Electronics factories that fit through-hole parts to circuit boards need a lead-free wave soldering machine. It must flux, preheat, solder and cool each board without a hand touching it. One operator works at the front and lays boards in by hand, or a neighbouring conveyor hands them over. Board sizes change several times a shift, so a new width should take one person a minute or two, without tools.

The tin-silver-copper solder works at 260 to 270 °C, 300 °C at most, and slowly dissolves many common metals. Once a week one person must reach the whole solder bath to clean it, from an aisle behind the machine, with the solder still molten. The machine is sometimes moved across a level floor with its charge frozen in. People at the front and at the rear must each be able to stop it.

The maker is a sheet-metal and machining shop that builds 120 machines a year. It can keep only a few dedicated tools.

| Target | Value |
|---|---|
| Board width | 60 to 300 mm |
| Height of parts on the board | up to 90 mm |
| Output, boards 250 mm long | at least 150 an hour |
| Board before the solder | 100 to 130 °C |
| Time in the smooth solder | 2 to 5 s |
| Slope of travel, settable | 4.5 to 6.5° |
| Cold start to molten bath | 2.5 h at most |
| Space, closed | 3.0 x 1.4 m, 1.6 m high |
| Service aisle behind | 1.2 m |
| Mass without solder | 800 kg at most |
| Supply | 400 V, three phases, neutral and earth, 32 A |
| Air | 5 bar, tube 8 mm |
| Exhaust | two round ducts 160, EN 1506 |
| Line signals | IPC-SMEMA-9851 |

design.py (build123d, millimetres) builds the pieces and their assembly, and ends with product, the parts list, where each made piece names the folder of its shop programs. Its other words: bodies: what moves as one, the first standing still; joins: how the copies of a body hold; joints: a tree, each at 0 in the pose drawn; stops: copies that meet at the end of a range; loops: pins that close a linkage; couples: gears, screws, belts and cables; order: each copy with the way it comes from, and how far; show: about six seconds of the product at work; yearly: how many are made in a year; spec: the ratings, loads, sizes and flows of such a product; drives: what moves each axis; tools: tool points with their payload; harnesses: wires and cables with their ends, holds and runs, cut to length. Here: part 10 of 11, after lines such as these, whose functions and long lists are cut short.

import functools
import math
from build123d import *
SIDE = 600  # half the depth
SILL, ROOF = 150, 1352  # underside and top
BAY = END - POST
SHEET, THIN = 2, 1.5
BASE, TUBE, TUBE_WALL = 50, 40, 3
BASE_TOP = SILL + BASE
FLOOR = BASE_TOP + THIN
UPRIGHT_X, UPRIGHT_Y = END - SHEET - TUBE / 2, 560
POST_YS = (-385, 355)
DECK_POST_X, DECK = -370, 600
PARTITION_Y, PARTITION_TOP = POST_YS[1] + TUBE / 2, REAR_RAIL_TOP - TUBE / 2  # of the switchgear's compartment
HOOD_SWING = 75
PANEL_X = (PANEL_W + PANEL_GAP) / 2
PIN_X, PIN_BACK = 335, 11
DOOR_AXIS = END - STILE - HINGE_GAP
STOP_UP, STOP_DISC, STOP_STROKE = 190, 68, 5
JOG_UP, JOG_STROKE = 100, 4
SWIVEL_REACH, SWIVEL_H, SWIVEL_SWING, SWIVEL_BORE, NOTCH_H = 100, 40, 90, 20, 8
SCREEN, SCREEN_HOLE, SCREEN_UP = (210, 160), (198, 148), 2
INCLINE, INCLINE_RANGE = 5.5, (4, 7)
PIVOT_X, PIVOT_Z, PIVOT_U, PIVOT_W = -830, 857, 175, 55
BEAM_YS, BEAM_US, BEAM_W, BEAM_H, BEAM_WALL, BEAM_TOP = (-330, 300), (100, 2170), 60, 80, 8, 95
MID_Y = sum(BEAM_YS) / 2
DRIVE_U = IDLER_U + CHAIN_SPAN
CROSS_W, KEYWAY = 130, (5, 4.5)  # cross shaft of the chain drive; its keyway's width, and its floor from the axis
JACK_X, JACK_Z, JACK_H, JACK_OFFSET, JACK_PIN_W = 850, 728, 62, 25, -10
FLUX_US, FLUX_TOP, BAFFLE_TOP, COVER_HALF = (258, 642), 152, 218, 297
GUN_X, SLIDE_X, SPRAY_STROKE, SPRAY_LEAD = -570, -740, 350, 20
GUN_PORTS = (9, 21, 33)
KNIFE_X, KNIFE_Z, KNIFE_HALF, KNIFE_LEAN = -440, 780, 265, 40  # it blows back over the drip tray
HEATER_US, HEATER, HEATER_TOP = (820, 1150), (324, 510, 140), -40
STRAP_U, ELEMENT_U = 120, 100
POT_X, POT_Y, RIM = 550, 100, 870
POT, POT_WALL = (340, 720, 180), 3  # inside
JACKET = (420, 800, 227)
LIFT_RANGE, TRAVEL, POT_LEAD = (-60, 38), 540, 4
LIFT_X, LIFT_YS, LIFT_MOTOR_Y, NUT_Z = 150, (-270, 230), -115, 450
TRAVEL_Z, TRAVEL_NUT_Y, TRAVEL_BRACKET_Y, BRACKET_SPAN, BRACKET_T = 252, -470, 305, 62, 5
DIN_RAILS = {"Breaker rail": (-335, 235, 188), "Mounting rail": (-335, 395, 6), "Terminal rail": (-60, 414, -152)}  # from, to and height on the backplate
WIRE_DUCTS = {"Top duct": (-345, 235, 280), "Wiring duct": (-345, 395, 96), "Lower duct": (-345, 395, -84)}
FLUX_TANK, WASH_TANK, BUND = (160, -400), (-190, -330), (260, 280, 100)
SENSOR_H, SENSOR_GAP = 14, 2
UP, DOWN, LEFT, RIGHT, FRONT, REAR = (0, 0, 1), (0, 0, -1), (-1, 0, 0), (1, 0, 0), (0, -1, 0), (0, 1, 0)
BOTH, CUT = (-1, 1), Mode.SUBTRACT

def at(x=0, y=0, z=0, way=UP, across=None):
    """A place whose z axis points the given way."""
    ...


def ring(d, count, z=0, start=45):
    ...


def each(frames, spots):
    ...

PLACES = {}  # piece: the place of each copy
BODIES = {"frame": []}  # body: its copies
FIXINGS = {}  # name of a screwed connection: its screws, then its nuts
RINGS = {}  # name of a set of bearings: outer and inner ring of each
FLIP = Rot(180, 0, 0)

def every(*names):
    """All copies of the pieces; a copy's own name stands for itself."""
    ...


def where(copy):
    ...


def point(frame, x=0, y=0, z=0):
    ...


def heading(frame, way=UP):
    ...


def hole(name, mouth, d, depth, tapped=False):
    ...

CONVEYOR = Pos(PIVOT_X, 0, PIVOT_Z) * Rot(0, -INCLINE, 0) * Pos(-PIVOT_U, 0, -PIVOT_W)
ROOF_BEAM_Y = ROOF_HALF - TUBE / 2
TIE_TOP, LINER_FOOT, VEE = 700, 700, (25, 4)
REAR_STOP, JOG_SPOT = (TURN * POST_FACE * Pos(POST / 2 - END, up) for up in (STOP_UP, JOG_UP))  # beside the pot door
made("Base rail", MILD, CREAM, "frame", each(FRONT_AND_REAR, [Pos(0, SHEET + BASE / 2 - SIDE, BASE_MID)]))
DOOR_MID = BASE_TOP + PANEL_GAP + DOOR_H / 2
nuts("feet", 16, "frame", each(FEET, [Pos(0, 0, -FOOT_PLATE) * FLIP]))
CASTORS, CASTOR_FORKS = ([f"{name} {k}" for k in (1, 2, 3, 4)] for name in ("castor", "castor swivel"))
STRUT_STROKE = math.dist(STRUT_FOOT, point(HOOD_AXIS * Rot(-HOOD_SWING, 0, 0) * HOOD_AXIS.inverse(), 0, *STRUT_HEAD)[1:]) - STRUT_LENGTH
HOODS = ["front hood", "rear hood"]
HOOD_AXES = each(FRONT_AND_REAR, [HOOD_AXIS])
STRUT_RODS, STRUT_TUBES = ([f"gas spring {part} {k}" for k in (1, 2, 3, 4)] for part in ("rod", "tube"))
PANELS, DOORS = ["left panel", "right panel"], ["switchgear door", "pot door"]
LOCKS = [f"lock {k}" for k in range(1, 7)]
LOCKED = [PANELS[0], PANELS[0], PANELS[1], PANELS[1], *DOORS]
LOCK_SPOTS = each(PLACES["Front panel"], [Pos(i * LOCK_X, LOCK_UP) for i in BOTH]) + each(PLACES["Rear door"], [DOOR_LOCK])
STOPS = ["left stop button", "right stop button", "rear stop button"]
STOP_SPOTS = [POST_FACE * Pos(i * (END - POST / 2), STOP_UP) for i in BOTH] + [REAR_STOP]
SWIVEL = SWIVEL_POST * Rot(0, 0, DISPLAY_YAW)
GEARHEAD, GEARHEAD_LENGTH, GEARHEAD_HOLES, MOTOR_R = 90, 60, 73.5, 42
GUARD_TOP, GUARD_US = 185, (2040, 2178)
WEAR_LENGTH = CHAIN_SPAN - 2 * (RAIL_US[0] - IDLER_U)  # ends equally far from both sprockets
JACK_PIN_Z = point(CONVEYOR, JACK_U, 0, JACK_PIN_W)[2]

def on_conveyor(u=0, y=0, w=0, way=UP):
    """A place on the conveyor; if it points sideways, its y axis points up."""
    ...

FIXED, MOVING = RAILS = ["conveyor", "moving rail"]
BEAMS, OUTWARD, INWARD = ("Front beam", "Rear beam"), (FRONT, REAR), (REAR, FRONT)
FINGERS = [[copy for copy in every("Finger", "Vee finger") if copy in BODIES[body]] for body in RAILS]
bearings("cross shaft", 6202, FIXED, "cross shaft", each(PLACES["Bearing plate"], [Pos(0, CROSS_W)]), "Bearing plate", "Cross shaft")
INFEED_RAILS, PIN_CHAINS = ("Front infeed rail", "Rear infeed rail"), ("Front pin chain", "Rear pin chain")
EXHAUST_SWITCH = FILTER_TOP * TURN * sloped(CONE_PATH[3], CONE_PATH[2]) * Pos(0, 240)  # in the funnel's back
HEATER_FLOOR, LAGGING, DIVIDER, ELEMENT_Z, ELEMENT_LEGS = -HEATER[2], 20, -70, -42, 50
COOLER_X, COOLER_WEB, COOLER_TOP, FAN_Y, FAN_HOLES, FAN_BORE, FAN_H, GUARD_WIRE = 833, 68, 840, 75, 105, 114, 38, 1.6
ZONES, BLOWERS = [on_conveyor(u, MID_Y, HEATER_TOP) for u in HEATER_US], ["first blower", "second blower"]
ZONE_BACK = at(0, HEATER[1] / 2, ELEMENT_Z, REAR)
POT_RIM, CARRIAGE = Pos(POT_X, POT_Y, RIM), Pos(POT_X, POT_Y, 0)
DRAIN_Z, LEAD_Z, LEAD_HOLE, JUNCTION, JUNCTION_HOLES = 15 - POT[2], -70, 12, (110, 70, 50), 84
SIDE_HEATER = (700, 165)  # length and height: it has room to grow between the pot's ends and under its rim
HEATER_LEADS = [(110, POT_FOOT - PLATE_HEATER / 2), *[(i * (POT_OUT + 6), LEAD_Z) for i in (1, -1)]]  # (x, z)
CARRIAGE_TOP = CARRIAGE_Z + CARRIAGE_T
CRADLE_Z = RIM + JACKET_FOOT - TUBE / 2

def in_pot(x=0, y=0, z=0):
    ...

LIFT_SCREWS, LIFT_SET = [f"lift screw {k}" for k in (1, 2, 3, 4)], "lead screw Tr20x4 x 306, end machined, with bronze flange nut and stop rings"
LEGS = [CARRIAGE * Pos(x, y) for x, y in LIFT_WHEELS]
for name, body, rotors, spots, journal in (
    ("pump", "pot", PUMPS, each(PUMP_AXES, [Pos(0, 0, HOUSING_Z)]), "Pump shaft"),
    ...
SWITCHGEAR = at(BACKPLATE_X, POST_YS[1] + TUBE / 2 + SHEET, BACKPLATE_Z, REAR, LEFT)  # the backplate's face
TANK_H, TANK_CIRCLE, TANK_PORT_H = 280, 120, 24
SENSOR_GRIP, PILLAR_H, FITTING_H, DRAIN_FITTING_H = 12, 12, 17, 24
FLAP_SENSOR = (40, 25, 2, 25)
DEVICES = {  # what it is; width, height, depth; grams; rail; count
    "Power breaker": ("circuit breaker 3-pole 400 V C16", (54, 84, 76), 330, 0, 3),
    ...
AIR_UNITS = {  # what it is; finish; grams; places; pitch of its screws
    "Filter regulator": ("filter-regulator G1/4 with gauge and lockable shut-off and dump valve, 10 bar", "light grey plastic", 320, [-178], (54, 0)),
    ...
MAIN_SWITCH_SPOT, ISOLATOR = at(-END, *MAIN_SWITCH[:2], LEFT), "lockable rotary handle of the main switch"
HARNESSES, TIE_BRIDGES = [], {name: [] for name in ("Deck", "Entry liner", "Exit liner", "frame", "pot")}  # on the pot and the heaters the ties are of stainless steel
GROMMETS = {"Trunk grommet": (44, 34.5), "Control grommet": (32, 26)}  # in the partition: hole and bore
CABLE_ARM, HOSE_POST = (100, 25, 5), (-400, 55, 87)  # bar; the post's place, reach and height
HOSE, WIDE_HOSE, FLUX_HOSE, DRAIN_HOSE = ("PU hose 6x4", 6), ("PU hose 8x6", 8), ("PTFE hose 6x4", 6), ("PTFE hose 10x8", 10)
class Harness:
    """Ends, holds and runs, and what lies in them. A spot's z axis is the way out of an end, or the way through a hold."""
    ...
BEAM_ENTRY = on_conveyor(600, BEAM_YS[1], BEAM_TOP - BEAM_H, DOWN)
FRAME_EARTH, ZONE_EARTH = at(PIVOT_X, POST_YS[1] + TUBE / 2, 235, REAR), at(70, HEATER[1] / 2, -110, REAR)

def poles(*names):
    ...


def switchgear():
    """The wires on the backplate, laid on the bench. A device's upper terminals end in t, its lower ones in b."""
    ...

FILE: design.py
def mains():
    h, gland_spot = Harness("Mains"), PLACES["Mains gland"][0]
    h.terminals(-1, "X1")
    h.end("supply", "Mains gland-1", "open", gland_spot * Pos(0, 0, 30) * FLIP)
    h.end("earth", FIXINGS["frame earth"][0], "ring M6", FRAME_EARTH * at(0, 0, THIN, FRONT, UP))
    h.run("supply", h.hold("gland", gland_spot, by="Mains gland-1"), "X1")
    h.run("X1", "earth")
    h.cable("supply", "X1", "L1 L2 L3 N PE", 6, 24)
    h.wire("PE", "X1 earth", 6, 0)


def line_signals():
    """Pins 1 and 2 of a socket say that a machine is ready, 3 and 4 that a board is there: IPC-SMEMA-9851."""
    for k, (name, ref, nets) in enumerate((("Upstream", "J4", "READY_A READY_B UP_BOARD_IN GND"), ("Downstream", "J5", "DOWN_READY_IN GND BOARD_A BOARD_B")), 1):
        h = Harness(name)
        h.plug(ref, nets)
        h.end("socket", f"Line socket-{k}", "solder", where(f"Line socket-{k}") * Pos(0, 0, -12) * FLIP, pitch=3)
        h.run(ref, "socket")
        h.cable(ref, "socket", nets, 0.25, 0.01)

def process():
    """Heaters and motors, and the screened leads of the sensors that move with them."""
    h, lane, rise = Harness("Process"), 450, 15
    h.terminals(-1, "X2", "X3", "X4")
    for k, copy in enumerate(every("Inverter"), 1):
        h.end(f"U{k}", copy, "ferrule", where(copy) * at(0, -58, lane - SWITCHGEAR.position.Y, FRONT), pitch=7.5)
    trunk = [h.hold(f"trunk {k}", at(x, lane, FLOOR + rise + 3 * (k > 2), RIGHT)) for k, x in enumerate((-590, -400, -280, -195, -115), 1)]
    for end, k, half in (("X2", 0, 11), ("X3", 0, 9), ("X4", 1, 8)):
        h.run(end, h.relief(end, half), trunk[k], cover="ties")
    for k in (1, 2, 3):
        h.run(f"U{k}", trunk[k + 1])
    h.run(trunk[0], h.floor(-520, lane, RIGHT, rise), trunk[1], h.floor(-340, lane, RIGHT, rise + 2), *trunk[2:],
          h.through("grommet", "Trunk grommet", at(0, lane + 30, FLOOR + 35, RIGHT)), h.hold("fork", at(25, lane + 30, FLOOR + 35, RIGHT)), cover="ties")

    # To the pot, in a loop that follows its lift and travel
    arm = PLACES["Cable arm"][0] * at(20 - CABLE_ARM[0], 0, CABLE_ARM[2] / 2, UP, FRONT)
    box, (w, height, depth) = PLACES["Pot junction box"][0], JUNCTION
    h.run("fork", h.laced("arm", "Cable arm", arm, CABLE_ARM[2], 12), cover="braid")
    h.run("arm", h.hold("pot", arm * at(60, 0, 12, RIGHT)))
    h.end("heaters", "Pot junction box-1", "lead", box * at(30, -height / 2, depth / 2, FRONT))
    h.run("pot", in_pot(-235, 390, -200), h.bridge("jacket foot", "Jacket", POT_RIM * at(-130, JACKET[1] / 2, -186, REAR, UP), 6, "pot"), "heaters")
    h.cable("X2", "heaters", "POT1 POT2 POT3 N PE", 2.5, 10.9, "silicone cable")
    for k, copy in enumerate(every("Pump motor"), 1):
        h.end(f"pump {k}", copy, "lead", where(copy) * at(0, 75, -105, DOWN))
        h.cable(f"U{k + 1}", f"pump {k}", f"PUMP{k}_U PUMP{k}_V PUMP{k}_W PE", 0.75, 1.3, "screened flex cable")
    h.run("pot", "pump 1")
    h.run("pot", *[h.bridge(f"leg {k}", f"Cradle leg-{k}", LEGS[k - 1] * at(0, TUBE / 2, 580, REAR, UP), 4, "pot") for k in (3, 2)], "pump 2")
    h.end("TC3", "Thermocouple-3", "lead", where("Thermocouple-3") * Pos(0, 0, 26))
    h.end("level", "Level probe-1", "lead", where("Level probe-1") * Pos(0, 0, 26))
    h.run("pot", in_pot(-225, 415, -185), in_pot(-130, 422, -120), h.bridge("jacket rim", "Jacket", POT_RIM * at(-105, JACKET[1] / 2, -35, REAR), 5, "pot"),
          h.hold("probes", POT_RIM * at(-75, 390, 65, (0.7, -0.5, 0.5), (0.5, 0.7, 0))), "TC3")
    h.run("probes", "level")
    h.cable("X4", "level", "+24V GND SOLDER_LOW", 0.25, 0.02, "screened silicone cable")
    h.end("lift", "Lift motor-1", "lead", CARRIAGE * at(-MOTOR_R, LIFT_MOTOR_Y, 500, LEFT))
    h.run("pot", h.bridge("cradle", "Cradle rail-1", CARRIAGE * at(-LIFT_X - TUBE / 2, 30, CRADLE_Z, LEFT, UP), 4, "pot"), "lift")
    h.cable("X3", "lift", "LIFT_UP LIFT_DOWN N PE", 0.75, 0.6, "flex cable")
    h.run("pot", h.bridge("leg 3 front", "Cradle leg-3", LEGS[2] * at(0, -TUBE / 2, 580, FRONT, UP), 5, "pot"),
          h.laced("mast", "Sensor mast", PLACES["Sensor mast"][0] * at(0, -3, NUT_Z + 15 + sum(LIFT_RANGE) / 2 - CARRIAGE_TOP, FRONT), 3, 5))
    for k, net in ((4, "POT_LOW"), (5, "POT_HIGH")):
        h.end(net, f"Limit sensor-{k}", "lead", where(f"Limit sensor-{k}") * at(15, 0, SENSOR_H / 2, RIGHT))
        h.run("mast", net)
        h.cable("X4", net, f"+24V GND {net}", 0.25, 0.02, "screened flex cable")

    # Up the rear deck post to the conveyor, and along the heaters' straps
    post = lambda z: at(DECK_POST_X + TUBE / 2, POST_YS[1], z, RIGHT)
    h.run("fork", h.floor(95, 370, REAR, 14), h.floor(-110, 280, RIGHT, 12.5), (-280, 290, 260),
          h.bridge("post", "Deck post-2", post(390), 13), h.hold("conveyor", post(450) * at(0, 0, 19, REAR)), cover="ties")
    shelf = lambda u: on_conveyor(u, 290, HEATER_TOP - HEATER[2])
    strap = lambda k, u: h.laced(f"strap {k}", f"Heater strap-{k}", shelf(u), 3, 11)
    stops = ["conveyor"]
    for k, (zone, u) in enumerate(zip(ZONES, HEATER_US), 1):
        forks = [h.hold(f"zone {k} {name}", shelf(u + du) * at(0, 0, 11, RIGHT)) for name, du in (("left", -70), ("right", -5))]
        stops += [strap(2 * k - 1, u - STRAP_U), *forks, *([strap(2, u + STRAP_U)] if k == 1 else [])]
        back = zone * ZONE_BACK
        on_bench = FIXINGS[f"zone {k} earth"][0]
        for n, i, fork in zip((2 * k - 1, 2 * k), BOTH, forks):
            studs = {str(pin): point(back, i * ELEMENT_U + j * ELEMENT_LEGS / 2, 0, 20 - SHEET) for pin, j in enumerate(BOTH, 1)}
            h.end(f"element {n}", f"Heating element-{n}", "ring M4", back * at(i * ELEMENT_U, 0, 20 - SHEET, REAR, UP), pins=studs, after=on_bench)
            h.run(fork, f"element {n}")
            h.cable("X2", f"element {n}", f"HEAT{n} N", 1.5, 6.5, "silicone cable")
        h.end(f"TC{k}", f"Thermocouple-{k}", "lead", back * at(0, 3.5, 20, REAR))
        h.end(f"earth {k}", on_bench, "ring M4", zone * ZONE_EARTH * at(way=REAR, across=UP), after=on_bench)
        h.end(f"blower {k}", f"Blower motor-{k}", "lead", where(f"Blower motor-{k}") * at(0, 45, -60, REAR))
        for end, fork in ((f"TC{k}", 0), (f"blower {k}", 1), (f"earth {k}", 1)):
            h.run(forks[fork], end)
        h.wire("PE", ["X2", f"earth {k}"], 2.5, 0, jacket=" silicone")
        h.cable("X3", f"blower {k}", "BLOW N PE", 0.75, 0.45, "silicone cable")
    h.run(*stops)
    for k in (1, 2, 3):
        h.cable("X4", f"TC{k}", poles(f"TC{k}", f"LIMIT{k}"), 0.25, 0.001, "screened type K silicone cable")

    # Through the rear beam to the exit end
    guard = [on_conveyor(GUARD_US[1], y, GUARD_TOP - 45, RIGHT) for y in (190, -60)]
    h.end("conveyor motor", "Conveyor motor-1", "screw", on_conveyor(DRIVE_U + MOTOR_R, 430, CROSS_W, RIGHT), pitch=2.5)
    h.end("exit", "Board sensor-2", "M8 3", where("Board sensor-2") * at(10, -7, 5.5, RIGHT))
    h.run("conveyor", h.bridge("post top", "Deck post-2", post(640), 6), h.hold("bush", BEAM_ENTRY * Pos(0, 0, -3), by="Cable bush-1"))
    h.run("bush", on_conveyor(700, BEAM_YS[1], 65), h.laced("beam end", "Rear beam", on_conveyor(BEAM_US[1] - 8, BEAM_YS[1], BEAM_TOP - BEAM_H + BEAM_WALL), BEAM_WALL, 6))
    h.run("beam end", "conveyor motor")
    h.run("beam end", *[h.laced(f"guard {k}", "Drive guard", spot, THIN, 3) for k, spot in enumerate(guard, 1)], "exit")
    h.cable("U1", "conveyor motor", "BELT_U BELT_V BELT_W PE", 0.75, 0.6, "screened silicone cable")
    h.cable("X4", "exit", "+24V GND EXIT", 0.25, 0.03, "screened silicone cable")

    # Round the front of the tracks to the travel motor, the nozzles' sensor and the fans
    h.end("travel", "Travel motor-1", "lead", at(POT_X - MOTOR_R, 450, TRAVEL_Z, LEFT))
    h.run("floor 95 370", h.floor(200, 150, RIGHT, 7.5),
          *[h.floor(335, y, REAR, 7.5) for y in (-70, -210, -350)], h.hold("tracks", at(400, -420, FLOOR + 7.5, RIGHT)), cover="ties")
    h.run("tracks", *[h.floor(460, y, REAR, 4) for y in (-300, 25, 350)], "travel")
    h.cable("X3", "travel", "POT_IN POT_OUT N PE", 0.75, 0.6)
    beside_post = JACK_X - TUBE / 2 - 6
    h.run("tracks", h.floor(650, -420, RIGHT, 6), *[h.tie(f"jack post {z}", "Jack post-1", at(beside_post, BEAM_YS[0], z)) for z in (330, 590)])
    h.end("NOZZLE", "Limit sensor-6", "lead", where("Limit sensor-6") * at(-15, 0, SENSOR_H / 2, LEFT))
    h.run("jack post 590", "NOZZLE")
    h.cable("X4", "NOZZLE", "+24V GND NOZZLE", 0.25, 0.02, "screened silicone cable")
    for k, j in enumerate(BOTH, 1):
        h.end(f"fan {k}", f"Fan frame-{k}", "lead", where(f"Fan frame-{k}") * at(38, j * 60, 12, (0, j, 0)))
        h.cable("X3", f"fan {k}", "COOL N PE", 0.75, 0.12)
    h.run("jack post 590", (845, -285, 640), h.tie("jack tie", "Jack tie", at(JACK_X + TUBE / 2 + 5, -240, TIE_TOP - TUBE / 2, REAR)), "fan 1")
    web = [at(COOLER_X + COOLER_WEB - SHEET, MID_Y + j * 125, COOLER_TOP - 80, LEFT) for j in (-1, 0, 1)]
    h.run("jack tie", *[h.laced(f"cooler {k}", "Cooler stand", face, SHEET, 3.5) for k, face in enumerate(web, 1)], "fan 2")


def pot_heaters():
    """Each plate's own leads come through the lagging to a gland of the junction box."""
    w, height, depth = JUNCTION
    glands = each(PLACES["Pot junction box"], [at(-30, -height / 2, depth / 2, FRONT), at(-w / 2, 0, depth / 2, LEFT), at(w / 2, 0, depth / 2, RIGHT)])
    for k, (copy, (x, z), gland_spot) in enumerate(zip(every("Floor heater", "Side heater"), HEATER_LEADS, glands), 1):
        h = Harness(f"Pot heater {k}")
        h.end("plate", copy, "lead", POT_RIM * at(x, POT[1] / 2 + POT_WALL if k == 1 else SIDE_HEATER[0] / 2, z, REAR, UP), pitch=3.8)
        h.end("box", "Pot junction box-1", "screw", gland_spot * Rot(0, 0, 90), pitch=4)
        h.run("plate", in_pot(x, JACKET[1] / 2, z), "box")
        h.wire(f"POT{k} N PE", "plate box", 2.5, 10.9, jacket=" nickel mica-glass")


def cabinet():
    """All else that runs on 24 V."""
    h = Harness("Cabinet")
    h.terminals(-1, "X5", "X6")
    h.end("U4", "Stepper driver-1", "ferrule", where("Stepper driver-1") * at(0, -46, 27, FRONT), pitch=5)
    h.through("root", "Control grommet", at(-600, PARTITION_Y, FLOOR + 55, FRONT))
    for end in ("X5", "X6"):
        h.run(end, "root", cover="ties")
    h.run("U4", (-520, 450, 270), "root")
    h.run("root", h.floor(-570, 230, REAR, 13))

    def sensor(net, copy, spot):
        h.end(net, copy, "lead", where(copy) * spot)
        h.cable("X6", net, f"+24V GND {net}", 0.25, 0.03)
        return net

    for k, copy in enumerate(every("Contact block"), 1):
        h.end(f"stop {k}", copy, "ferrule", where(copy) * Pos(0, 0, 42), pitch=7)
        h.cable("X5", f"stop {k}", f"SA{k - 1} SA{k} SB{k - 1} SB{k}", 0.34, 0.03)
    h.end("jog", "Jog contact-1", "ferrule", where("Jog contact-1") * Pos(0, 0, 42), pitch=7)
    h.cable("X5", "jog", "+24V JOG", 0.34, 0.1)
    for k, copy in enumerate(every("Hood switch"), 1):
        h.end(f"hood {k}", copy, "M8 6", where(copy) * FLIP)
        hole("Entry liner", where(copy) * FLIP, 13, SHEET)
    door_lead = where("Door switch-1") * Pos(-5, 0) * FLIP
    h.end("door", "Door switch-1", "M8 6", door_lead)
    hole("Door upright", door_lead, 13, TUBE)
    h.run("X5", (-540, 500, 270), *[h.floor(x, 525, RIGHT, 4) for x in (-440, -300, -160)], "door")
    for k, end in enumerate(("hood 2", "hood 1", "door")):
        h.cable("X5", end, f"+24V GND HA{k} HA{k + 1} HB{k} HB{k + 1}", 0.34, 0.03)

    # Entry end
    baffle = [on_conveyor(FLUX_US[0] - THIN, y, 190, LEFT) for y in (240, 90, -60)]
    h.run("floor -570 230", h.floor(-690, 140, RIGHT, 10))
    rear_post = lambda z, rise=5: h.bridge(f"rear post {z}", "Pivot post-2", at(PIVOT_X - TUBE / 2, POST_YS[1], z, LEFT), rise)
    h.run("floor -690 140", (-850, 250, 230), rear_post(340), rear_post(600))
    h.run("rear post 600", (-940, 350, 680), h.bridge("entry liner", "Entry liner", at(-BAY - SHEET, 345, 880, LEFT), 4), (-960, 400, 975), "hood 2")
    h.run("rear post 600", rear_post(800, 3), (-830, 345, 960),
          *[h.laced(f"baffle {k}", "Flux baffle", spot, THIN, 3) for k, spot in enumerate(baffle, 1)], sensor("ENTRY", "Board sensor-1", at(-10, 12, 5.5, LEFT)))
    h.end("exhaust", "Exhaust switch-1", "lead", EXHAUST_SWITCH * at(15, 0, 18, RIGHT))
    h.cable("X6", "exhaust", "SAFE EXHAUST", 0.5, 1.1)
    h.run("baffle 1", on_conveyor(FLUX_US[0] - 5, 185, BAFFLE_TOP + 40), "exhaust")
    h.run("floor -690 140", h.floor(-780, 30, REAR, 9), h.floor(-780, -220, REAR, 9), cover="ties")
    h.run("floor -780 -220", *[h.tie(f"front post {z}", "Pivot post-1", at(PIVOT_X + TUBE / 2 + 7, POST_YS[0] + 5, z)) for z in (315, 560)])
    h.end("stepper", "Stepper-1", "lead", where("Stepper-1") * at(0, 0, -56, DOWN))
    h.cable("U4", "stepper", poles("PHASE_A", "PHASE_B"), 0.5, 2.8, "screened cable")
    h.run("front post 560", "stepper")
    h.run("front post 560", *[(SLIDE_X - 54, y, DECK + 16) for y in (-340, -220)], sensor("SPRAY_HOME", "Limit sensor-1", at(-15, 0, SENSOR_H / 2, LEFT)))
    h.end("valves", "Valve manifold-1", "M8 4", back_port("Valve manifold-1", -24, -25))
    h.cable("X5", "valves", "BUS PILOT_COIL ATOMISE_COIL KNIFE_COIL", 0.25, 0.4)
    h.run("front post 315", "valves")
    upright = lambda k, i, z: h.bridge(f"upright {k} {z}", f"Front upright-{k}", at(i * UPRIGHT_X, TUBE / 2 - UPRIGHT_Y, z, REAR), 6)
    h.run("floor -780 -220", h.floor(-920, -400, REAR, 7), upright(1, -1, 340), upright(1, -1, 560),
          h.laced("entry foot", "Entry liner", at(-BAY - SHEET, -510, LINER_FOOT + 30, LEFT, UP), SHEET, 6), "stop 1")
    h.run("entry foot", "hood 1")

    # To the display, in the conduit that hangs behind the handwheel
    glands = [h.hold(f"gland {k}", where(copy) * Pos(0, 0, 20), by=copy, **more) for k, (copy, more) in enumerate(zip(every("Conduit gland"), ({}, {"after": "Swivel cap-1"})), 1)]
    h.end("panel", "Touch panel-1", "ferrule", where("Touch panel-1") * at(6 - SCREEN[0] / 2, 20, -16, LEFT), pitch=5)
    h.run("upright 1 560", glands[0])
    h.run(glands[0], (-1110, -410, 720), (-1095, -335, 745), (-1122, -298, 830), (-1142, -280, 885), (-1182, -248, 930), (-1245, -255, 990), (-1290, -330, 1130), glands[1], cover="conduit 21")
    h.run(glands[1], "panel")
    h.cable("X6", "panel", "+24V GND PANEL+ PANEL-", 0.5, 0.4, "screened cable")

    # Exit end; the lamp's lead lies in the roof beam
    lamp = where("Lamp-1") * Pos(270, 0) * FLIP
    h.end("wash", "Wash pump-1", "lead", where("Wash pump-1") * at(0, 30, 70, REAR))
    h.end("lamp", "Lamp-1", "spring", lamp, pitch=3.5)
    h.cable("X6", "wash", "WASH GND", 0.5, 0.6)
    h.cable("X6", "lamp", "LAMP GND", 0.5, 0.5)
    h.end("flux level", "Flux tank-1", "lead", TANK_PORTS[1])
    h.cable("X6", "flux level", "+24V FLUX_LOW PE", 0.75, 0.01)
    h.run("floor -570 230", h.floor(-440, -100, RIGHT, 8), h.floor(-110, -100, RIGHT, 8), h.floor(160, -200, RIGHT, 7), h.floor(308, -350, REAR, 7),
          h.floor(420, -470, RIGHT, 7), cover="ties")
    h.run("floor -440 -100", (-210, -140, 340), "wash")
    h.run("floor -110 -100", (20, -220, 400), (60, -320, 560), "flux level")
    h.run("floor 420 -470", (485, -420, 235), h.floor(490, -295, REAR, 4.5))
    h.run("floor 420 -470", (490, -425, 230), sensor("POT_FRONT", "Limit sensor-2", at(-15, 0, SENSOR_H / 2, LEFT)))
    h.run("floor 490 -295", *[h.floor(490, y, REAR, 4) for y in (-90, 115)])
    h.run("floor 490 115", sensor("POT_BACK", "Limit sensor-3", at(-15, 0, SENSOR_H / 2, LEFT)))
    h.run("floor 490 115", h.floor(485, 400, REAR, 3), sensor("FLAP_DOWN", "Flap sensor-1", at(15, -FLAP_SENSOR[1] / 2, 7, FRONT)))
    h.run("floor 420 -470", *[h.floor(x, -470, RIGHT, 5) for x in (660, 900)], upright(3, 1, 340), upright(3, 1, 560),
          h.laced("exit foot", "Exit liner", at(BAY + SHEET, -450, LINER_FOOT + 30, RIGHT, UP), SHEET, 6), cover="ties")
    h.run("exit foot", "stop 2")
    h.run("floor 660 -470", (860, -440, 215), *[h.floor(930, y, REAR, 4) for y in (-330, 0, 300)], (935, 415, 320),
          h.laced("rear liner", "Exit liner", at(BAY + SHEET, 420, LINER_FOOT + 30, RIGHT, UP), SHEET, 4),
          h.laced("rear buttons", "Exit liner", at(BAY + SHEET, 420, 900, RIGHT, UP), SHEET, 4), "stop 3")
    h.run("rear buttons", "jog")
    beam_end = at(BAY, -ROOF_BEAM_Y, ROOF - SHEET - TUBE / 2, RIGHT)
    liner_faces = [at(BAY + SHEET, -420, 1050, RIGHT), at(BAY + SHEET, -330, 1270, RIGHT) * Rot(0, 0, -50)]
    h.run("exit foot", *[h.bridge(f"exit liner {k}", "Exit liner", face, 3) for k, face in enumerate(liner_faces, 1)], beam_end * Pos(-20, 0, 40), beam_end, lamp * Pos(25, 0, 26), "lamp")
    hole("Exit liner", beam_end, 30, SHEET)
    hole("Roof beam", lamp, 16, TUBE_WALL)


def back_port(copy, x, y):
    """A port in the back of a unit on the air plate, and its hole in the plate."""
    port_spot = where(copy) * Pos(x, y) * FLIP
    hole("Air plate", port_spot, 13, SHEET)
    return port_spot


def fitting(copy, height=FITTING_H):
    return copy, "fitting", where(copy) * Pos(0, 0, height)


def single_hose(name, start, end, *via, kind=HOSE):
    h = Harness(name)
    h.end("in", *start)
    h.end("out", *end)
    h.run("in", *via, "out")
    h.hose("in", "out", kind)


def air_and_flux():
    """The supply passes at its full pressure through the bodies of both regulators to the valves. One presses the flux tank, the other sets the atomising air."""
    side = lambda copy, x: (copy, "fitting", where(copy) * at(x, 0, 25, (math.copysign(1, x), 0, 0)))
    back = lambda copy, x, y: (copy, "fitting", back_port(copy, x, y))
    manifold, meter, units = "Valve manifold-1", "Flow meter-1", every("Filter regulator", "Air regulator")
    single_hose("Air supply", ("Air inlet-1", "fitting", where("Air inlet-1") * Pos(0, 0, -12) * FLIP), side(units[0], -20), kind=WIDE_HOSE)
    for k, (a, b, x) in enumerate(zip(units, [*units[1:], manifold], (-20, -20, -38)), 1):
        single_hose(f"Air link {k}", side(a, 20), side(b, x), kind=WIDE_HOSE)
    single_hose("Atomising air", back(units[2], 0, 0), back(manifold, -24, 0))

    for k, j in enumerate((1, -1), 1):
        h, way = Harness(f"Air knife {k}"), at(KNIFE_X, MID_Y + j * (KNIFE_HALF + 58), DECK, DOWN)
        hole("Deck", way, 24, SHEET)
        h.end("valve", *back(manifold, 36 - 18 * k, -25))
        h.end("knife", *fitting(f"Hose fitting-{k}"))
        ties = [h.bridge(f"deck {y}", "Deck", at(KNIFE_X - 30, y, DECK - SHEET, DOWN), 3.5) for y in (-245, 215)] if j > 0 else []
        h.run("valve", *ties, way, "knife")
        h.hose("valve", "knife")

    h = Harness("Spray gun")
    way = at(HOSE_POST[0] + 15, -150, DECK, DOWN)
    hole("Deck", way, 30, SHEET)
    h.end("gun", "Spray gun-1", "fitting", where("Spray gun-1") * at(21, 6, GUN_PORTS[1], REAR, UP), pitch=GUN_PORTS[1] - GUN_PORTS[0])
    h.hold("lines", at(-400, -260, 500, REAR))
    for name, end, kind in (("flux", back(meter, 0, 45), FLUX_HOSE), ("pilot", back(manifold, 18, 25), HOSE), ("atomise", back(manifold, 0, 25), HOSE)):
        h.end(name, *end)
        h.run(name, "lines")
        h.hose(name, "gun", kind)
    h.run("lines", way, h.laced("post", "Hose post", PLACES["Hose post"][0] * at(15 - HOSE_POST[1], 0, HOSE_POST[2], UP, REAR), 3, 7), cover="spiral")
    h.run("post", (GUN_X + 75, MID_Y + 160, DECK + 97), "gun")

    h = Harness("Flux tank")
    h.bridge("post", "Deck post-1", at(DECK_POST_X, POST_YS[0] + TUBE / 2, 470, REAR, UP), 5)
    for name, end, port_spot, kind in (("air", back(units[1], 0, 0), TANK_PORTS[2], HOSE), ("flux", back(meter, 0, -45), TANK_PORTS[0], FLUX_HOSE)):
        h.end(name, *end)
        h.end(f"tank {name}", "Flux tank-1", "fitting", port_spot)
        h.run(name, "post", port_spot * Pos(0, 0, 60), f"tank {name}")
        h.hose(name, f"tank {name}", kind)


def finger_wash():
    """A jet lets 0.25 l/min into the upper end of each brush cup. The drain at the lower end takes 1 l/min, and falls all the way to the tank."""
    h = Harness("Finger wash")
    h.hold("tank", at(-370, -325, 300))
    last_ties = [h.floor(-890, y, REAR, rise) for y, rise in ((-200, 6), (-40, 4))]
    h.run("tank", *[h.floor(x, -330, RIGHT, 6) for x in (-470, -720)], (-830, -320, 250), *last_ties, cover="ties")
    for k, j in enumerate(BOTH, 1):
        h.end(f"pump {k}", "Wash pump-1", "fitting", where("Wash pump-1") * at(-46, j * 7, 30, LEFT))
        h.end(f"feed {k}", *fitting(f"Feed jet-{k}"))
        cup_y = where(f"Feed jet-{k}").position.Y - j * 20
        h.run(f"pump {k}", "tank")
        h.run(last_ties[k - 1], (-870, cup_y, 650), (-790, cup_y, 720), (-690, cup_y, 750), f"feed {k}")
        h.hose(f"pump {k}", f"feed {k}", FLUX_HOSE)
        cup, tank = (fitting(f"Drain fitting-{n}", DRAIN_FITTING_H) for n in (k + 2, k))
        single_hose(f"Cup drain {k}", cup, tank, (-890, cup[2].position.Y, 650), (-830, cup[2].position.Y, 540), tank[2] * Pos(-70, 0, 55), kind=DRAIN_HOSE)


TANK_PORTS = each(PLACES["Flux tank"], ring(TANK_CIRCLE, 3, TANK_H + TANK_PORT_H))  # flux, level switch, air
for lay in (switchgear, mains, line_signals, process, pot_heaters, cabinet, air_and_flux, finger_wash):
    lay()


# ---------------------------------------------------------------- order of assembly


def put(names, way=UP, travel=100, frame=Pos()):
    """One step: the copies come from that way, which is given in the frame."""
    return {"put": every(*([names] if isinstance(names, str) else names)), "from": heading(frame, way), "travel": travel}


def along(names, way=UP, travel=40):
    """Steps for copies that each come from that way in their own coordinates; those that lie alike share a step."""
    sets = {}
    for copy in every(*([names] if isinstance(names, str) else names)):
        sets.setdefault(tuple(heading(where(copy), way)), []).append(copy)
    return [{"put": alike, "from": list(key), "travel": travel} for key, alike in sets.items()]


def led(names, *moves):
    return {"put": every(*([names] if isinstance(names, str) else names)), "path": [list(move) for move in moves]}


def screw(*names, room=2):
    """Steps that put in the screws, then the nuts, of the connections."""
    steps = []
    for name in names:
        for piece in dict.fromkeys(copy.rpartition("-")[0] for copy in FIXINGS[name]):
            travel = min(18 + room, 50) if piece.startswith("Nut") else int(piece.rpartition("x")[2]) + room
            steps += along([copy for copy in FIXINGS[name] if copy.startswith(piece + "-")], UP, travel)
    return steps


def group(name, *steps):
    return {"group": name, "steps": list(steps)}


def some(numbers, *pieces):
    return [f"{piece}-{k}" for k in numbers for piece in pieces]


def unit(name, way_in, *steps):
    """A group that is built aside and then comes in by the moves of way_in, which are given from its place outward."""
    return [group(name, *steps), led(f"@{name}", *way_in)]


def move(way, travel, frame=CONVEYOR):
    return [round(v * travel, 4) for v in heading(frame, way)]


def pressed(name, way, travel=30):
    """Steps that press in a set of bearings."""
    return [step for rings in RINGS[name] for step in along(rings, way, travel)]


def pair(k):
    return 2 * k - 1, 2 * k


OUT_FRONT, OUT_REAR = (0, -1200, 0), (0, 1200, 0)


def bridged(piece, *way_in):
    """A sheet that has its tie bridges welded on first."""
    return unit(piece.lower(), way_in, put(piece), *along(TIE_BRIDGES[piece], UP, 100))


def end_steps(end, way, bosses, *inside):
    inward = (-way[0], 0, 0)
    return [put(f"{end} wall", way), *inside, *bridged(f"{end} liner", (15 * inward[0], 0, 0), (0, 0, 700)), put(f"{end} throat-1", way), put(f"{end} throat-2", way),
            put(some(bosses, "Liner boss"), inward, 20)]


FRAME_STEPS = [
    put("Base rail-1"), put(["Cross tube", "Drive tube"]), put("Base rail-2", REAR), put(["Foot plate", "Middle plate"], DOWN), put("Floor"),
    put(["Vee track", "Flat track"]), put("Flap clevis"), put(["Front upright", "Rear upright", "Door upright", "Pivot post", "Deck post", "Jack post"]),
    *[led(step["put"], move(step["from"], 20, Pos()), (0, 0, 900)) for step in along(TIE_BRIDGES["frame"])],
    *bridged("Deck", (0, 0, 400)), put("Jack tie"), put("Jack cap"), put("Waist rail"), put("Lock keeper", REAR),
    *end_steps("Entry", LEFT, (1, 4), put(["Arm backing", *some((1, 2), "Hinge backing")], RIGHT), put("Post partition", RIGHT, 70)),
    *end_steps("Exit", RIGHT, (2, 3), put(some((3, 4), "Hinge backing"), LEFT)),
    put("Rear rail", REAR), led("Switchgear partition", (30, 0, 0), (0, 0, 800)), put("Ledge", FRONT, 200), put("Roof beam"), put("Roof"), put("Exhaust collar"),
    put(["Castor head", "Castor fork", "Castor wheel"], DOWN), *along([*GROMMETS, "Panel magnet"], UP, 20),
    *[step for k, nut in enumerate(FIXINGS["feet"], 1) for step in (group(f"foot {k}", put(f"Levelling foot-{k}"), put(nut)), put(f"@foot {k}", DOWN))],
]
FLUXER_STEPS = [
    *unit("spray slide", [(0, 0, 350), OUT_FRONT],
          put("Slide base"), put("Limit sensor-1"), *screw("spray home"),
          put(["Profile rail", "Rail block"]), *screw("profile rail"), put("Saddle"), *screw("saddle"),
          put(["Ball screw", "Ball nut"], REAR, 260), *screw("ball nut"), *pressed("spray screw", UP, 40), *along("Bearing stand"), *screw("bearing stands"),
          put("Beam coupling", FRONT, 30), put("Stepper stand"), *screw("stepper stand"),
          put(["Stepper", "Stepper shaft"], FRONT, 40), *screw("stepper", "motor end", "screw end"),
          *unit("gun", [(0, 0, 50)], put("Gun arm"), put("Spray gun"), *screw("spray gun")), *screw("gun arm")),
    *screw("slide base", room=300), led("Slide cover", (0, 0, 350), OUT_FRONT), *screw("slide cover", room=320), led("Drip tray", OUT_FRONT), led("Hose post", (0, 0, 350), OUT_FRONT), *screw("hose post", room=320),
    *unit("air knife", [(0, 0, 350), OUT_FRONT], put("Air knife"), *along("Knife stand", REAR), *along(some((1, 2), "Hose fitting"))), *screw("air knife"),
]
JACK_STEPS = [
    *unit("jacks", [(0, 0, 260), (-200, 0, 0), OUT_FRONT],
          put("Jack shaft"), *[put(copy, way, 40) for copy, way in zip(every("Jack coupling"), OUTWARD)],
          *[put(some([k], "Jack case", "Jack worm", "Jack spindle"), way, 40) for k, way in enumerate(OUTWARD, 1)],
          *screw(*every("Jack coupling")), *along("Handwheel-2"), *screw("Handwheel-2")),
    *screw("jacks"),
    *unit("cooler", [(0, 0, 260), (-200, 0, 0), OUT_FRONT], put("Cooler stand"), *[put(some([k], "Fan frame", "Fan rotor")) for k in (1, 2)], put("Fan guard"), *screw("fans")),
    *screw("cooler stand"),
]


def station_steps(k):
    collars = [put("Stop collar-1", FRONT, 200), put("Stop collar-2", REAR, 50), *screw("Stop collar-1", "Stop collar-2")] if k == 1 else []
    return unit(
        f"station {k}", [(0, 50, 0)],
        put(f"Moving hanger-{k}"), put(f"Guide bush-{k}", REAR, 50), put(some([k], "Width screw", "Width nut"), REAR, 460), *screw(f"width nut {k}"),
        put(f"Guide rod-{k}", REAR, 460), *collars, put(f"Fixed hanger-{k}", FRONT, 120), *screw(f"rod clamp {k}"),
        *[put(f"Station plate-{n}", way, 50) for n, way in zip(pair(k), OUTWARD)], *screw(f"guide rod {k}"),
        *along(some(pair(k), "Flanged bush")), put(f"Mitre gear-{k + 2}", FRONT, 30), *screw(f"Mitre gear-{k + 2}"))


def hooked(fingers):
    """Steps that bring fingers up to their tabs and press them down."""
    return [led(step["put"], move(UP, 10), move(step["from"], 20, Pos())) for step in along(fingers, REAR)]


def rail_steps(k, body):
    return [*unit(
        f"rail {k}", [move(DOWN, 200)],
        put(f"Finger rail-{k}"), put(some(pair(k), "Wear strip"), LEFT, WEAR_LENGTH + 10, CONVEYOR),
        *unit(f"chain drive {k}", [move(UP, 60)], put(f"Gearbox plate-{k}"), put(some([k], "Mitre gearbox", "Gearbox sleeve", "Gearbox output"), UP, 60, CONVEYOR),
              *screw(f"{body} gearbox"), *along(f"Sprocket-{k}", DOWN), *screw(f"Sprocket-{k}")),
        *screw(f"{body} gearbox plate"),
        *unit(f"idler {k}", [move(UP, 60)], put(f"Idler plate-{k}"), *along(f"Idler bush-{k}", DOWN), *along(f"Idler shaft-{k}", UP, 140),
              *along(f"Idler sprocket-{k}", DOWN, 100), *screw(f"Idler sprocket-{k}")),
        *screw(f"{body} idler plate"), *along(f"Tension block-{k}"), *screw(f"{body} tension block"),
        group(f"chain {k}", put(f"Finger chain-{k}"), *hooked(FINGERS[k - 1])), {"put": [f"@chain {k}"], "in_place": "threaded"}, *screw(f"{body} tensioner"),
        *along(some(pair(k), "Idler guard"), LEFT, 100), *along(some(pair(k), "Nip guard"), DOWN, 90),
        *screw(f"{body} guard, Idler plate", f"{body} guard, Gearbox plate", f"{body} nip guards"),
        *unit(f"cup {k}", [move(DOWN, 60)], put(f"Brush cup-{k}"), *along(some([k], "Cup end", "Cup drain end"), DOWN), *along([f"Feed jet-{k}", f"Drain fitting-{k + 2}"]),
              *along(f"Finger brush-{k}"), *screw(f"{body} brush")),
        *screw(f"{body} cup")), *screw(f"{body} hangers"), *along(some(pair(k), "Hanger screw"), UP, 75)]


def block_steps(k, way, travel):
    return unit(f"shaft block {k}", [move(way, travel)], put(f"Shaft block-{k}"), *along(f"Flanged bush-{k + 4}"))


def infeed_steps(k, body):
    return [*unit(
        f"infeed {k}", [move(DOWN, 30), move(LEFT, 200)],
        put(INFEED_RAILS[k - 1]), put(some([k], "Bevel gearbox", "Bevel sleeve", "Bevel output"), OUTWARD[k - 1], 60), *screw(f"{body} bevel gearbox"),
        *along(f"Infeed sprocket-{k}"), *along(f"Pin chain guide-{k}"), *screw(f"{body} chain guide"), *along(some([k], "Nose stud", "Nose sprocket")), *screw(f"{body} nose"),
        {"put": every(PIN_CHAINS[k - 1]), "in_place": "wound"}), *screw(f"{body} infeed")]


CONVEYOR_STEPS = [
    *unit("conveyor", [move(RIGHT, 2300)],
          put("Front beam"), *station_steps(1), *station_steps(2), put("Bearing plate-1", REAR, 50), *screw("stations, Front beam", "bearing plates, Front beam"),
          put("Rear beam", REAR), put("Bearing plate-2", FRONT, 50), *screw("stations, Rear beam", "bearing plates, Rear beam"),
          *along("Pivot bush", UP, 70), *along("Cable bush"), *along("Jack shoe", DOWN), *screw("shoe, Front beam", "shoe, Rear beam"),
          *rail_steps(1, FIXED), *rail_steps(2, MOVING),
          put("Cross shaft", REAR, 620), put("Circlip-1", FRONT, 20), put("Circlip-2", REAR, 50),
          *pressed("cross shaft", DOWN, 50), *along("Clutch key", REAR), put("Slip clutch", REAR, 40),
          put("Motor plate", REAR), *screw("motor plate"), put(["Conveyor motor", "Conveyor motor shaft"], REAR, 50), *screw("Conveyor motor", "Slip clutch-1"),
          *along("Drive guard", UP, 130), *screw("drive guard front", "drive guard top"), *along("Board sensor-2"), *screw("exit sensor"),
          *unit("line shaft", [(0, -80, 0)],
                put("Line shaft"), *block_steps(2, RIGHT, 720), *block_steps(3, RIGHT, 240), *along("Mitre gear-2", DOWN, 200), *block_steps(4, RIGHT, 90),
                *along("Mitre gear-1", UP, 360), *along("Shaft collar-2", DOWN, 320), *block_steps(1, LEFT, 310), *along("Shaft collar-1", UP, 300),
                *screw(*some((1, 2), "Mitre gear", "Shaft collar"))),
          *screw("shaft blocks")),
    put("Pivot shim", UP, 60), led("Pivot pin-1", (0, -106, 0), (0, 0, -150), (0, -300, 0)), led("Pivot pin-2", (0, 106, 0), (0, 0, -150), (0, 300, 0)), *screw("pivot pins"),
    *along("Jack pin", UP, 55), *screw("jack pins"), *infeed_steps(1, FIXED), *infeed_steps(2, MOVING), *along("Handwheel-1"), *screw("Handwheel-1"),
]


def terminal_cover_steps(k):
    return [*unit(f"terminal cover {k}", [(0, 42, 0)], put(f"Terminal cover-{k}"), *along(some(pair(k), "Terminal cover side"))), *screw(f"terminal cover {k}")]


def zone_steps(k, sideways):
    return [*unit(
        f"zone {k}", [move(DOWN, 250), (sideways, 0, 0), OUT_FRONT],
        put(f"Heater box-{k}"), *along(some(pair(k), "Heater strap"), DOWN),
        *along(some([k], "Blower motor", "Blower shaft"), DOWN, 50), *screw(f"blower {k}"), *along(f"Heater lagging-{k}", UP, 150),
        *along(f"Heater liner-{k}", UP, 150), *along(f"Blower wheel-{k}", UP, 130), *screw(f"wheel {k}"),
        *unit(f"divider {k}", [move(UP, 130)], put(f"Heater divider-{k}"), *along(f"Suction tube-{k}")), *screw(f"divider {k}"),
        led(some(pair(k), "Heating element"), (0, -32, 0), move(UP, 80)), led(FIXINGS[f"elements {k}"], (0, 32, 0), move(UP, 150)),
        *along(f"Thermocouple-{k}", UP, 160), led(FIXINGS[f"thermocouple {k}"], (0, -155, 0), move(UP, 80)),
        *along(f"Heater lid-{k}"), *screw(f"lid {k}", f"zone {k} earth"), *terminal_cover_steps(k)),
        *screw(f"zone {k}, Front beam", f"zone {k}, Rear beam")]


PROCESS_STEPS = [
    *zone_steps(1, 400), *zone_steps(2, 100),
    *unit("flux box", [move(UP, 60), OUT_FRONT], put("Flux box"), *along("Flux baffle"), *along("Board sensor-1"), *screw("entry sensor")),
    *screw("flux box, Front beam", "flux box, Rear beam"),
    *unit("flux hood", [OUT_FRONT], put("Flux hood"), *along("Knob-2"), *screw("hood knob"), *along("Flux hood side"), *along("Filter case", DOWN), *along("Filter foot", DOWN),
          *along("Exhaust switch", UP, 80), led(FIXINGS["exhaust switch"], move(DOWN, 75, EXHAUST_SWITCH), move(DOWN, 250))),
    *screw("filter case"), put("Duct spigot", UP, 120), *screw("spigot"),
    *unit("filter", [OUT_FRONT], put("Filter drawer"), *along("Knob-1"), *screw("drawer knob"), *along("Mesh filter")),
    *unit("tunnel cover", [move(UP, 60), OUT_FRONT], put("Tunnel cover"), *along("Bow handle-5"), *screw("tunnel handle"),
          *along("Tunnel lagging", RIGHT, 720), *along("Tunnel liner", RIGHT, 720), *along("Tunnel end")),
]


def duct_steps(k):
    first, second = some(pair(k), "Riser half")
    return unit(f"duct {k}", [(0, 0, 200)], *[put(name) for name in some([k], "Duct floor", "Duct wall", "Duct end", "Duct roof", "Dross sleeve")], put(some(pair(k), "Pump post")),
                put(first), put(f"Flow baffle-{k}"), put(second, UP, 150), *along(some(pair(k), "Nozzle boss"), DOWN), put(f"Duct hanger-{k}", FRONT))


def pump_steps(k):
    return [put(f"Heat break-{k}"), *unit(f"pump bearings {k}", [(0, 0, 50)], put(f"Bearing housing-{k}"), put(RINGS["pump flange"][k - 1], DOWN), put(f"Bearing spacer-{k}"), put(RINGS["pump nose"][k - 1])),
            *unit(f"pump rotor {k}", [(0, 0, -140)], put(f"Pump shaft-{k}"), put(f"Impeller-{k}", DOWN), put(some(range(6 * k - 5, 6 * k + 1), "Impeller vane"), DOWN))]


POT_STEPS = unit(
    "pot", [(0, 0, 100)],
    put("Jacket"), put("Long rim bar"), put("Short rim bar"), *[put(piece, DOWN) for piece in ("Cradle tie", "Cradle rail", "Cradle leg", "Nut plate")],
    put("Cable arm", LEFT), *along("Press bar", RIGHT), put("Pot flag", FRONT), *along(TIE_BRIDGES["pot"]),
    *[led(copy, move(way, 25, where(copy)), (0, 0, 250)) for piece, way in (("Side lagging", LEFT), ("End lagging", FRONT)) for copy in every(piece)],
    *[put(piece, UP, 250) for piece in ("Floor lagging", "Floor heater", "Side heater")],
    *unit("crucible", [(0, 0, 200)], put("Pot shell"), put("Pot front", FRONT), put("Pot rear", REAR), put("Drain boss", FRONT)), *screw("pot rim", "side heaters"),
    put("Drain valve", REAR, 60), put("Drain needle", REAR), *along("Pot junction box"), *screw("junction box"), *duct_steps(1), *duct_steps(2), *screw("duct hangers"),
    *unit("chip nozzle", [(0, 0, 60)], put("Chip nozzle"), put("Chip cheek")),
    *unit("main nozzle", [(0, 0, 60)], put("Wave apron"), put("Main cheek"), put("Wave tray"), put(some(pair(3), "Nozzle boss"), DOWN), put("Return chute", RIGHT),
          put("Weir"), led(FIXINGS["weir"], (14, 0, 0), (0, 0, 60))),
    *screw(*every("Riser half")),
    *unit("pumps", [(0, 0, 200)], put("Pump bridge"), put("Guard pillar"), *pump_steps(1), *pump_steps(2), *screw("pump housings"),
          put("Pump pulley"), *screw(*every("Pump pulley")), put(["Thermocouple-3", "Level probe"], UP, 160)),
    *screw("bridge sides", "bridge rear", "pump posts"), put("Motor stand"), *screw("motor stands"),
    *[put(some([k], "Pump motor", "Pump motor shaft"), DOWN, 40) for k in (1, 2)], *screw("pump motors"), put("Motor pulley"), *screw(*every("Motor pulley")),
    {"put": every("Pump belt"), "in_place": "wound"}, put("Belt guard"), *screw("belt guard"))
SOLDER_STEPS = [
    *unit("travel bracket", [(0, 0, 50), OUT_REAR], put("Travel bracket"), put("Travel motor plate", REAR)),
    *screw("travel bracket"), put(some((2, 3), "Limit sensor")), *screw("travel limits"),
    *unit("travel screw", [(0, -55, 0), (0, 0, 100), OUT_FRONT],
          put(["Travel screw", "Travel nut"]), put("Stop collar-3", FRONT, 30), put("Nut bracket", REAR, 480), *screw("travel nut"),
          put("Stop collar-4", REAR, 150), *screw("Stop collar-3", "Stop collar-4"), *pressed("travel nose", DOWN, 120),
          put("Bearing spacer-7", REAR, 120), put("Bearing housing-7", REAR, 120), *pressed("travel flange", DOWN, 40),
          put("Travel coupling", REAR, 30)),
    *[led(copy, (0, -20, 0), (3 * (where(copy).position.X - POT_X), 0, 0), OUT_FRONT) for copy in FIXINGS["travel housing"]],
    put(["Travel motor", "Travel motor shaft"], REAR, 50), *screw("Travel motor"), led(FIXINGS["Travel coupling-1"], (0, 0, 80), OUT_REAR),
    *unit("nozzle sensor", [move(DOWN, 150), OUT_FRONT], put("Sensor hanger"), *along("Limit sensor-6"), *screw("nozzle limit")),
    led(FIXINGS["sensor hanger"], move(DOWN, 220), OUT_FRONT),
    *unit("carriage", [OUT_REAR],
          put("Carriage plate"), put(["Roller fork", "Roller wheel"], DOWN), *screw("rollers"),
          put(some(range(3, 7), "Bearing housing")), *screw("lift housings"), *pressed("lift nose", UP), put(some(range(3, 7), "Bearing spacer")), *pressed("lift flange", DOWN),
          *[step for k, body in enumerate(LIFT_SCREWS, 1) for step in unit(
              body, [(0, 0, 120)], put(some([k], "Lift screw", "Lift nut")), put(f"Sprocket-{k + 2}", DOWN, 130), *screw(f"Sprocket-{k + 2}"))],
          *along("Self locking nut"),
          *unit("lift motor", [(0, 0, 60)], put("Lift motor stand"), put(["Lift motor", "Lift motor shaft"]), *screw("Lift motor"), put("Sprocket-7", DOWN, 40), *screw("Sprocket-7")),
          *screw("lift motor stand"), {"put": every("Lift chain"), "in_place": "wound"}, put("Chain guard", REAR), *screw("chain guard"),
          put("Sprocket cover", FRONT, 150), *screw("sprocket cover"),
          *unit("sensor mast", [(0, 0, 30)], put("Sensor mast"), *along(some((4, 5), "Limit sensor")), *screw("lift limits")), *screw("sensor mast"),
          *POT_STEPS, *screw("lift nuts")),
    *screw("nut bracket", room=80), put("Flap sensor", UP, 30), *screw("flap sensor"),
    *unit("track flaps", [(0, 0, 20), OUT_REAR], put("Flap tie"), put("Track flap", DOWN)), *along("Flap pin", UP, 20),
]

SERVICE_STEPS = [
    *along(["Main switch plate", "Main switch knob"]), *along(["Mains gland", "Air inlet", "Line socket", "Conduit gland-1"]),
    led(["Main switch block", "Mains gland nut", "Line socket nut"], (150, 0, 0), OUT_REAR), *along(["Air inlet nut", "Conduit gland nut-1"], UP, 60),
    *along(["Filter fan", "Filter fan rotor"], UP, 70), led("Bund", OUT_FRONT), led("Flux tank", (0, 0, BUND[2] + 5), OUT_FRONT),
    *unit("wash tank", [OUT_FRONT], put("Wash tank"), *along("Wash tank end", RIGHT),
          *unit("wash tank lid", [(0, 0, 50)], put("Wash tank lid"), put(some((1, 2), "Drain fitting")), put("Drain fitting nut", DOWN)),
          *screw("wash tank lid"), put("Wash pump", UP, 170), *screw("wash pump"), put("Filler cap")),
    *screw("wash tank"),
    *unit("air plate", [OUT_FRONT], put("Air plate"), *along(list(AIR_UNITS)), *screw(*AIR_UNITS)), *screw("air plate, Pivot post", "air plate, Deck post"),
    *unit("switchgear", [OUT_REAR], put("Backplate"), *along([*DIN_RAILS, "Riser duct"]), *along([*WIRE_DUCTS, "Inverter", "Stepper driver", "Board pillar"]),
          *screw(*DIN_RAILS), *screw(*WIRE_DUCTS, "Riser duct", room=80), *screw("inverters", "stepper driver"), *along(list(DEVICES)), *along("Interface board"), *screw("interface board")),
    *screw("backplate", "backplate, deck post"),
    *along("Stop disc"), *along(["Stop bezel", "Stop mushroom", "Jog bezel", "Jog button"]),
    *[led(copy, move(UP, 24, where(copy)), (0, 0, -500), (-90 * i, 0, 0), (0, 300 * j, 0))
      for copy, (i, j) in zip(every("Contact block", "Jog contact"), ((-1, -1), (1, -1), (1, 1), (1, 1)))],
    *screw("frame earth"), *along("Lamp", UP, 20), *screw("lamp"), *along(["Hood switch", "Door switch"]), *screw("hood switches", "door switch", room=30),
]


def lock_steps(*numbers):
    return [*along(some(numbers, "Lock disc")), *along(some(numbers, "Lock barrel", "Lock plug"), UP, 60), *along(some(numbers, "Lock nut"), UP, 50)]


def cam_steps(numbers, *way_in, **more):
    return [{**led(names, *way_in), **more} for names in (some(numbers, "Lock cam"), [FIXINGS[f"lock {k}"][0] for k in numbers])]


def hood_steps(k, skin, cheeks):
    body, hinges = HOODS[k - 1], range(3 * k - 2, 3 * k + 1)
    return unit(
        body, [(0, 0, 500)],
        put(skin), put(f"Hinge bar-{k}", DOWN, 40), *along(f"{cheeks}-1", LEFT), *along(f"{cheeks}-2", RIGHT), *along(some(pair(k), "Cheek boss"), DOWN),
        *along(some(pair(k), "Bow handle")), *screw(f"{body} handles"), *along(some(hinges, "Hinge fixed leaf", "Hinge moving leaf")), *screw(f"{body} hinges"),
        put(some(pair(k), "Gas spring rod", "Gas spring tube"), DOWN), *along(some(pair(k + 2), "Shoulder screw"), UP, 20))


SKIN_STEPS = [
    *[step for k, panel in enumerate(PANELS, 1) for step in (
        group(panel, put(f"Front panel-{k}"), put(some(pair(k), "Panel pin"), UP, 20), *along(some(pair(k), "Flush pull")), *lock_steps(*pair(k))),
        {**put(f"@{panel}", (0, -0.1, 1), 30), "turn": {"at": [0, PIN_BACK - SIDE, BASE_TOP], "axis": RIGHT, "angle": 5}})],
    *[step for k, door in enumerate(DOORS, 1) for step in (
        *unit(door, [(0, 100, 0)], put(f"Rear door-{k}"), *[put("Door flag", FRONT)] * (door == "pot door"),
              *along(some(pair(k + 3), "Hinge fixed leaf", "Hinge moving leaf")), *screw(f"{door} hinges"), *lock_steps(k + 4)),
        *screw(f"{door} stile"))],
    *cam_steps((1, 2, 3, 4), (0, 128, 0), (0, 0, 400), OUT_FRONT), *cam_steps([6], (0, -52, 0), (0, 0, 550), OUT_REAR),
    *cam_steps([5], (0, -15, 0), (-25, 0, 0), (0, 90, 0), (0, 0, 900),
               aside=dict.fromkeys([*BODIES[DOORS[0]], "Lock plug-5"], (0, 150, 0))),  # with its door open
    *along("Front seal"), *along("Rear seal"), *hood_steps(1, "Front hood", "Front cheek"), *hood_steps(2, "Rear hood", "Rear cheek"), *screw("roof hinges"),
    *[led(copy, move(UP, 24, where(copy)), (0, 0, 60), move(UP, 150, where(copy)), out)  # through the window, which is glazed last
      for k, out in enumerate((OUT_FRONT, OUT_REAR), 1) for copy in some(pair(k), "Shoulder screw")],
    *along("Window gasket"), *along("Window pane"),
    *unit("exit cover", [(0, 0, 480)], put("Exit cover"), put("Exit cover top")), *screw("exit cover"),
    *unit("display arm", [(-100, 0, 0)], put("Display post"), put("Display arm", RIGHT), put("Arm plate", RIGHT), *along("Swivel pin")), *screw("arm plate"),
    *unit("display", [(0, 0, 100)], put("Display back"), *along("Display swivel", REAR), *along("Conduit gland-2"), *along("Conduit gland nut-2"),
          *along("Display case", UP, 80), *screw("display case")),
    put("Swivel washer"), put("Swivel cap"), *screw("swivel"), *along("Touch panel"),
]
ORDER = FRAME_STEPS + FLUXER_STEPS + JACK_STEPS + CONVEYOR_STEPS + PROCESS_STEPS + SOLDER_STEPS + SERVICE_STEPS + SKIN_STEPS + along("Board", LEFT, 700)

# ---------------------------------------------------------------- motion


def joint(kind, body, on, frame, way=UP, span=None, name=None, **more):
    """The joint that carries a body; it has the body's name unless another is given."""
    ranged = {"range": list(span)} if span else {}
    return {"name": name or body, "type": kind, "on": on, "moves": body, "at": point(frame), "axis": heading(frame, way), **ranged, **more}


def rotors(bodies, on, piece):
    """Hinges that turn all round, about the z axes of a piece's copies."""
    return [joint("hinge", body, on, spot) for body, spot in zip(bodies, PLACES[piece])]


def couple(follows, driver, *between, **how):
    return {"follows": follows, "drive": driver, "between": list(between), **how}


def drive(name, case, shaft, rated, peak, speed, brake=False):
    return {"joint": name, "by": [case, shaft], "rated": rated, "peak": peak, "speed": speed, "brake": brake}


BOARD_RUN = 2200
JACK_RANGE = [PIVOT_Z + (JACK_X - PIVOT_X) * math.tan(a) + (JACK_PIN_W - PIVOT_W) / math.cos(a) - JACK_PIN_Z for a in map(math.radians, INCLINE_RANGE)]
JOINTS = [
    *rotors(CASTOR_FORKS, "frame", "Castor fork"),
    *[joint("hinge", body, on, spot) for body, on, spot in zip(CASTORS, CASTOR_FORKS, PLACES["Castor wheel"])],
    joint("hinge", "display", "frame", SWIVEL, UP, (-SWIVEL_SWING, 0)),
    joint("hinge", HOODS[0], "frame", HOOD_AXES[0], LEFT, (0, HOOD_SWING), after={"display": -45}, holds_by=["Gas spring rod-1", "Gas spring tube-1"]),
    joint("hinge", HOODS[1], "frame", HOOD_AXES[1], LEFT, (0, HOOD_SWING), holds_by=["Gas spring rod-3", "Gas spring tube-3"]),
    *[joint("hinge", body, "frame", spot, RIGHT) for body, spot in zip(STRUT_RODS, PLACES["Gas spring rod"])],
    *[joint("slide", body, on, spot, UP, (0, STRUT_STROKE)) for body, on, spot in zip(STRUT_TUBES, STRUT_RODS, PLACES["Gas spring tube"])],
    *[joint("hinge", body, "frame", Pos(i * PANEL_X, PIN_BACK - SIDE, BASE_TOP), RIGHT, (0, 10), holds_by="hand", after={lock: 90 for lock in locks})
      for body, i, locks in zip(PANELS, BOTH, (LOCKS[:2], LOCKS[2:4]))],
    *[joint("hinge", body, "frame", Pos(i * DOOR_AXIS, SIDE + 1, DOOR_MID), (0, 0, -i), (0, 155), after={lock: 90}) for body, i, lock in zip(DOORS, BOTH, LOCKS[4:])],
    *[joint("hinge", body, on, spot, UP, (0, 90), holds_by=[f"Lock barrel-{k}", f"Lock plug-{k}"]) for k, (body, on, spot) in enumerate(zip(LOCKS, LOCKED, LOCK_SPOTS), 1)],
    *[joint("slide", body, "frame", spot, DOWN, (0, STOP_STROKE), holds_by=[f"Stop bezel-{k}", f"Stop mushroom-{k}"]) for k, (body, spot) in enumerate(zip(STOPS, STOP_SPOTS), 1)],
    joint("slide", "jog button", "frame", JOG_SPOT, DOWN, (0, JOG_STROKE), holds_by=["Jog bezel-1", "Jog button-1"]),
    joint("hinge", "main switch", "frame", MAIN_SWITCH_SPOT, DOWN, (0, 90), holds_by=["Main switch plate-1", "Main switch knob-1"]),
    # Conveyor
    joint("hinge", FIXED, "frame", Pos(PIVOT_X, MID_Y, PIVOT_Z), FRONT, [angle - INCLINE for angle in INCLINE_RANGE], "incline", after={"pot lift": LIFT_RANGE[0]},
          holds_by=["Jack case-1", "Jack spindle-1"]),
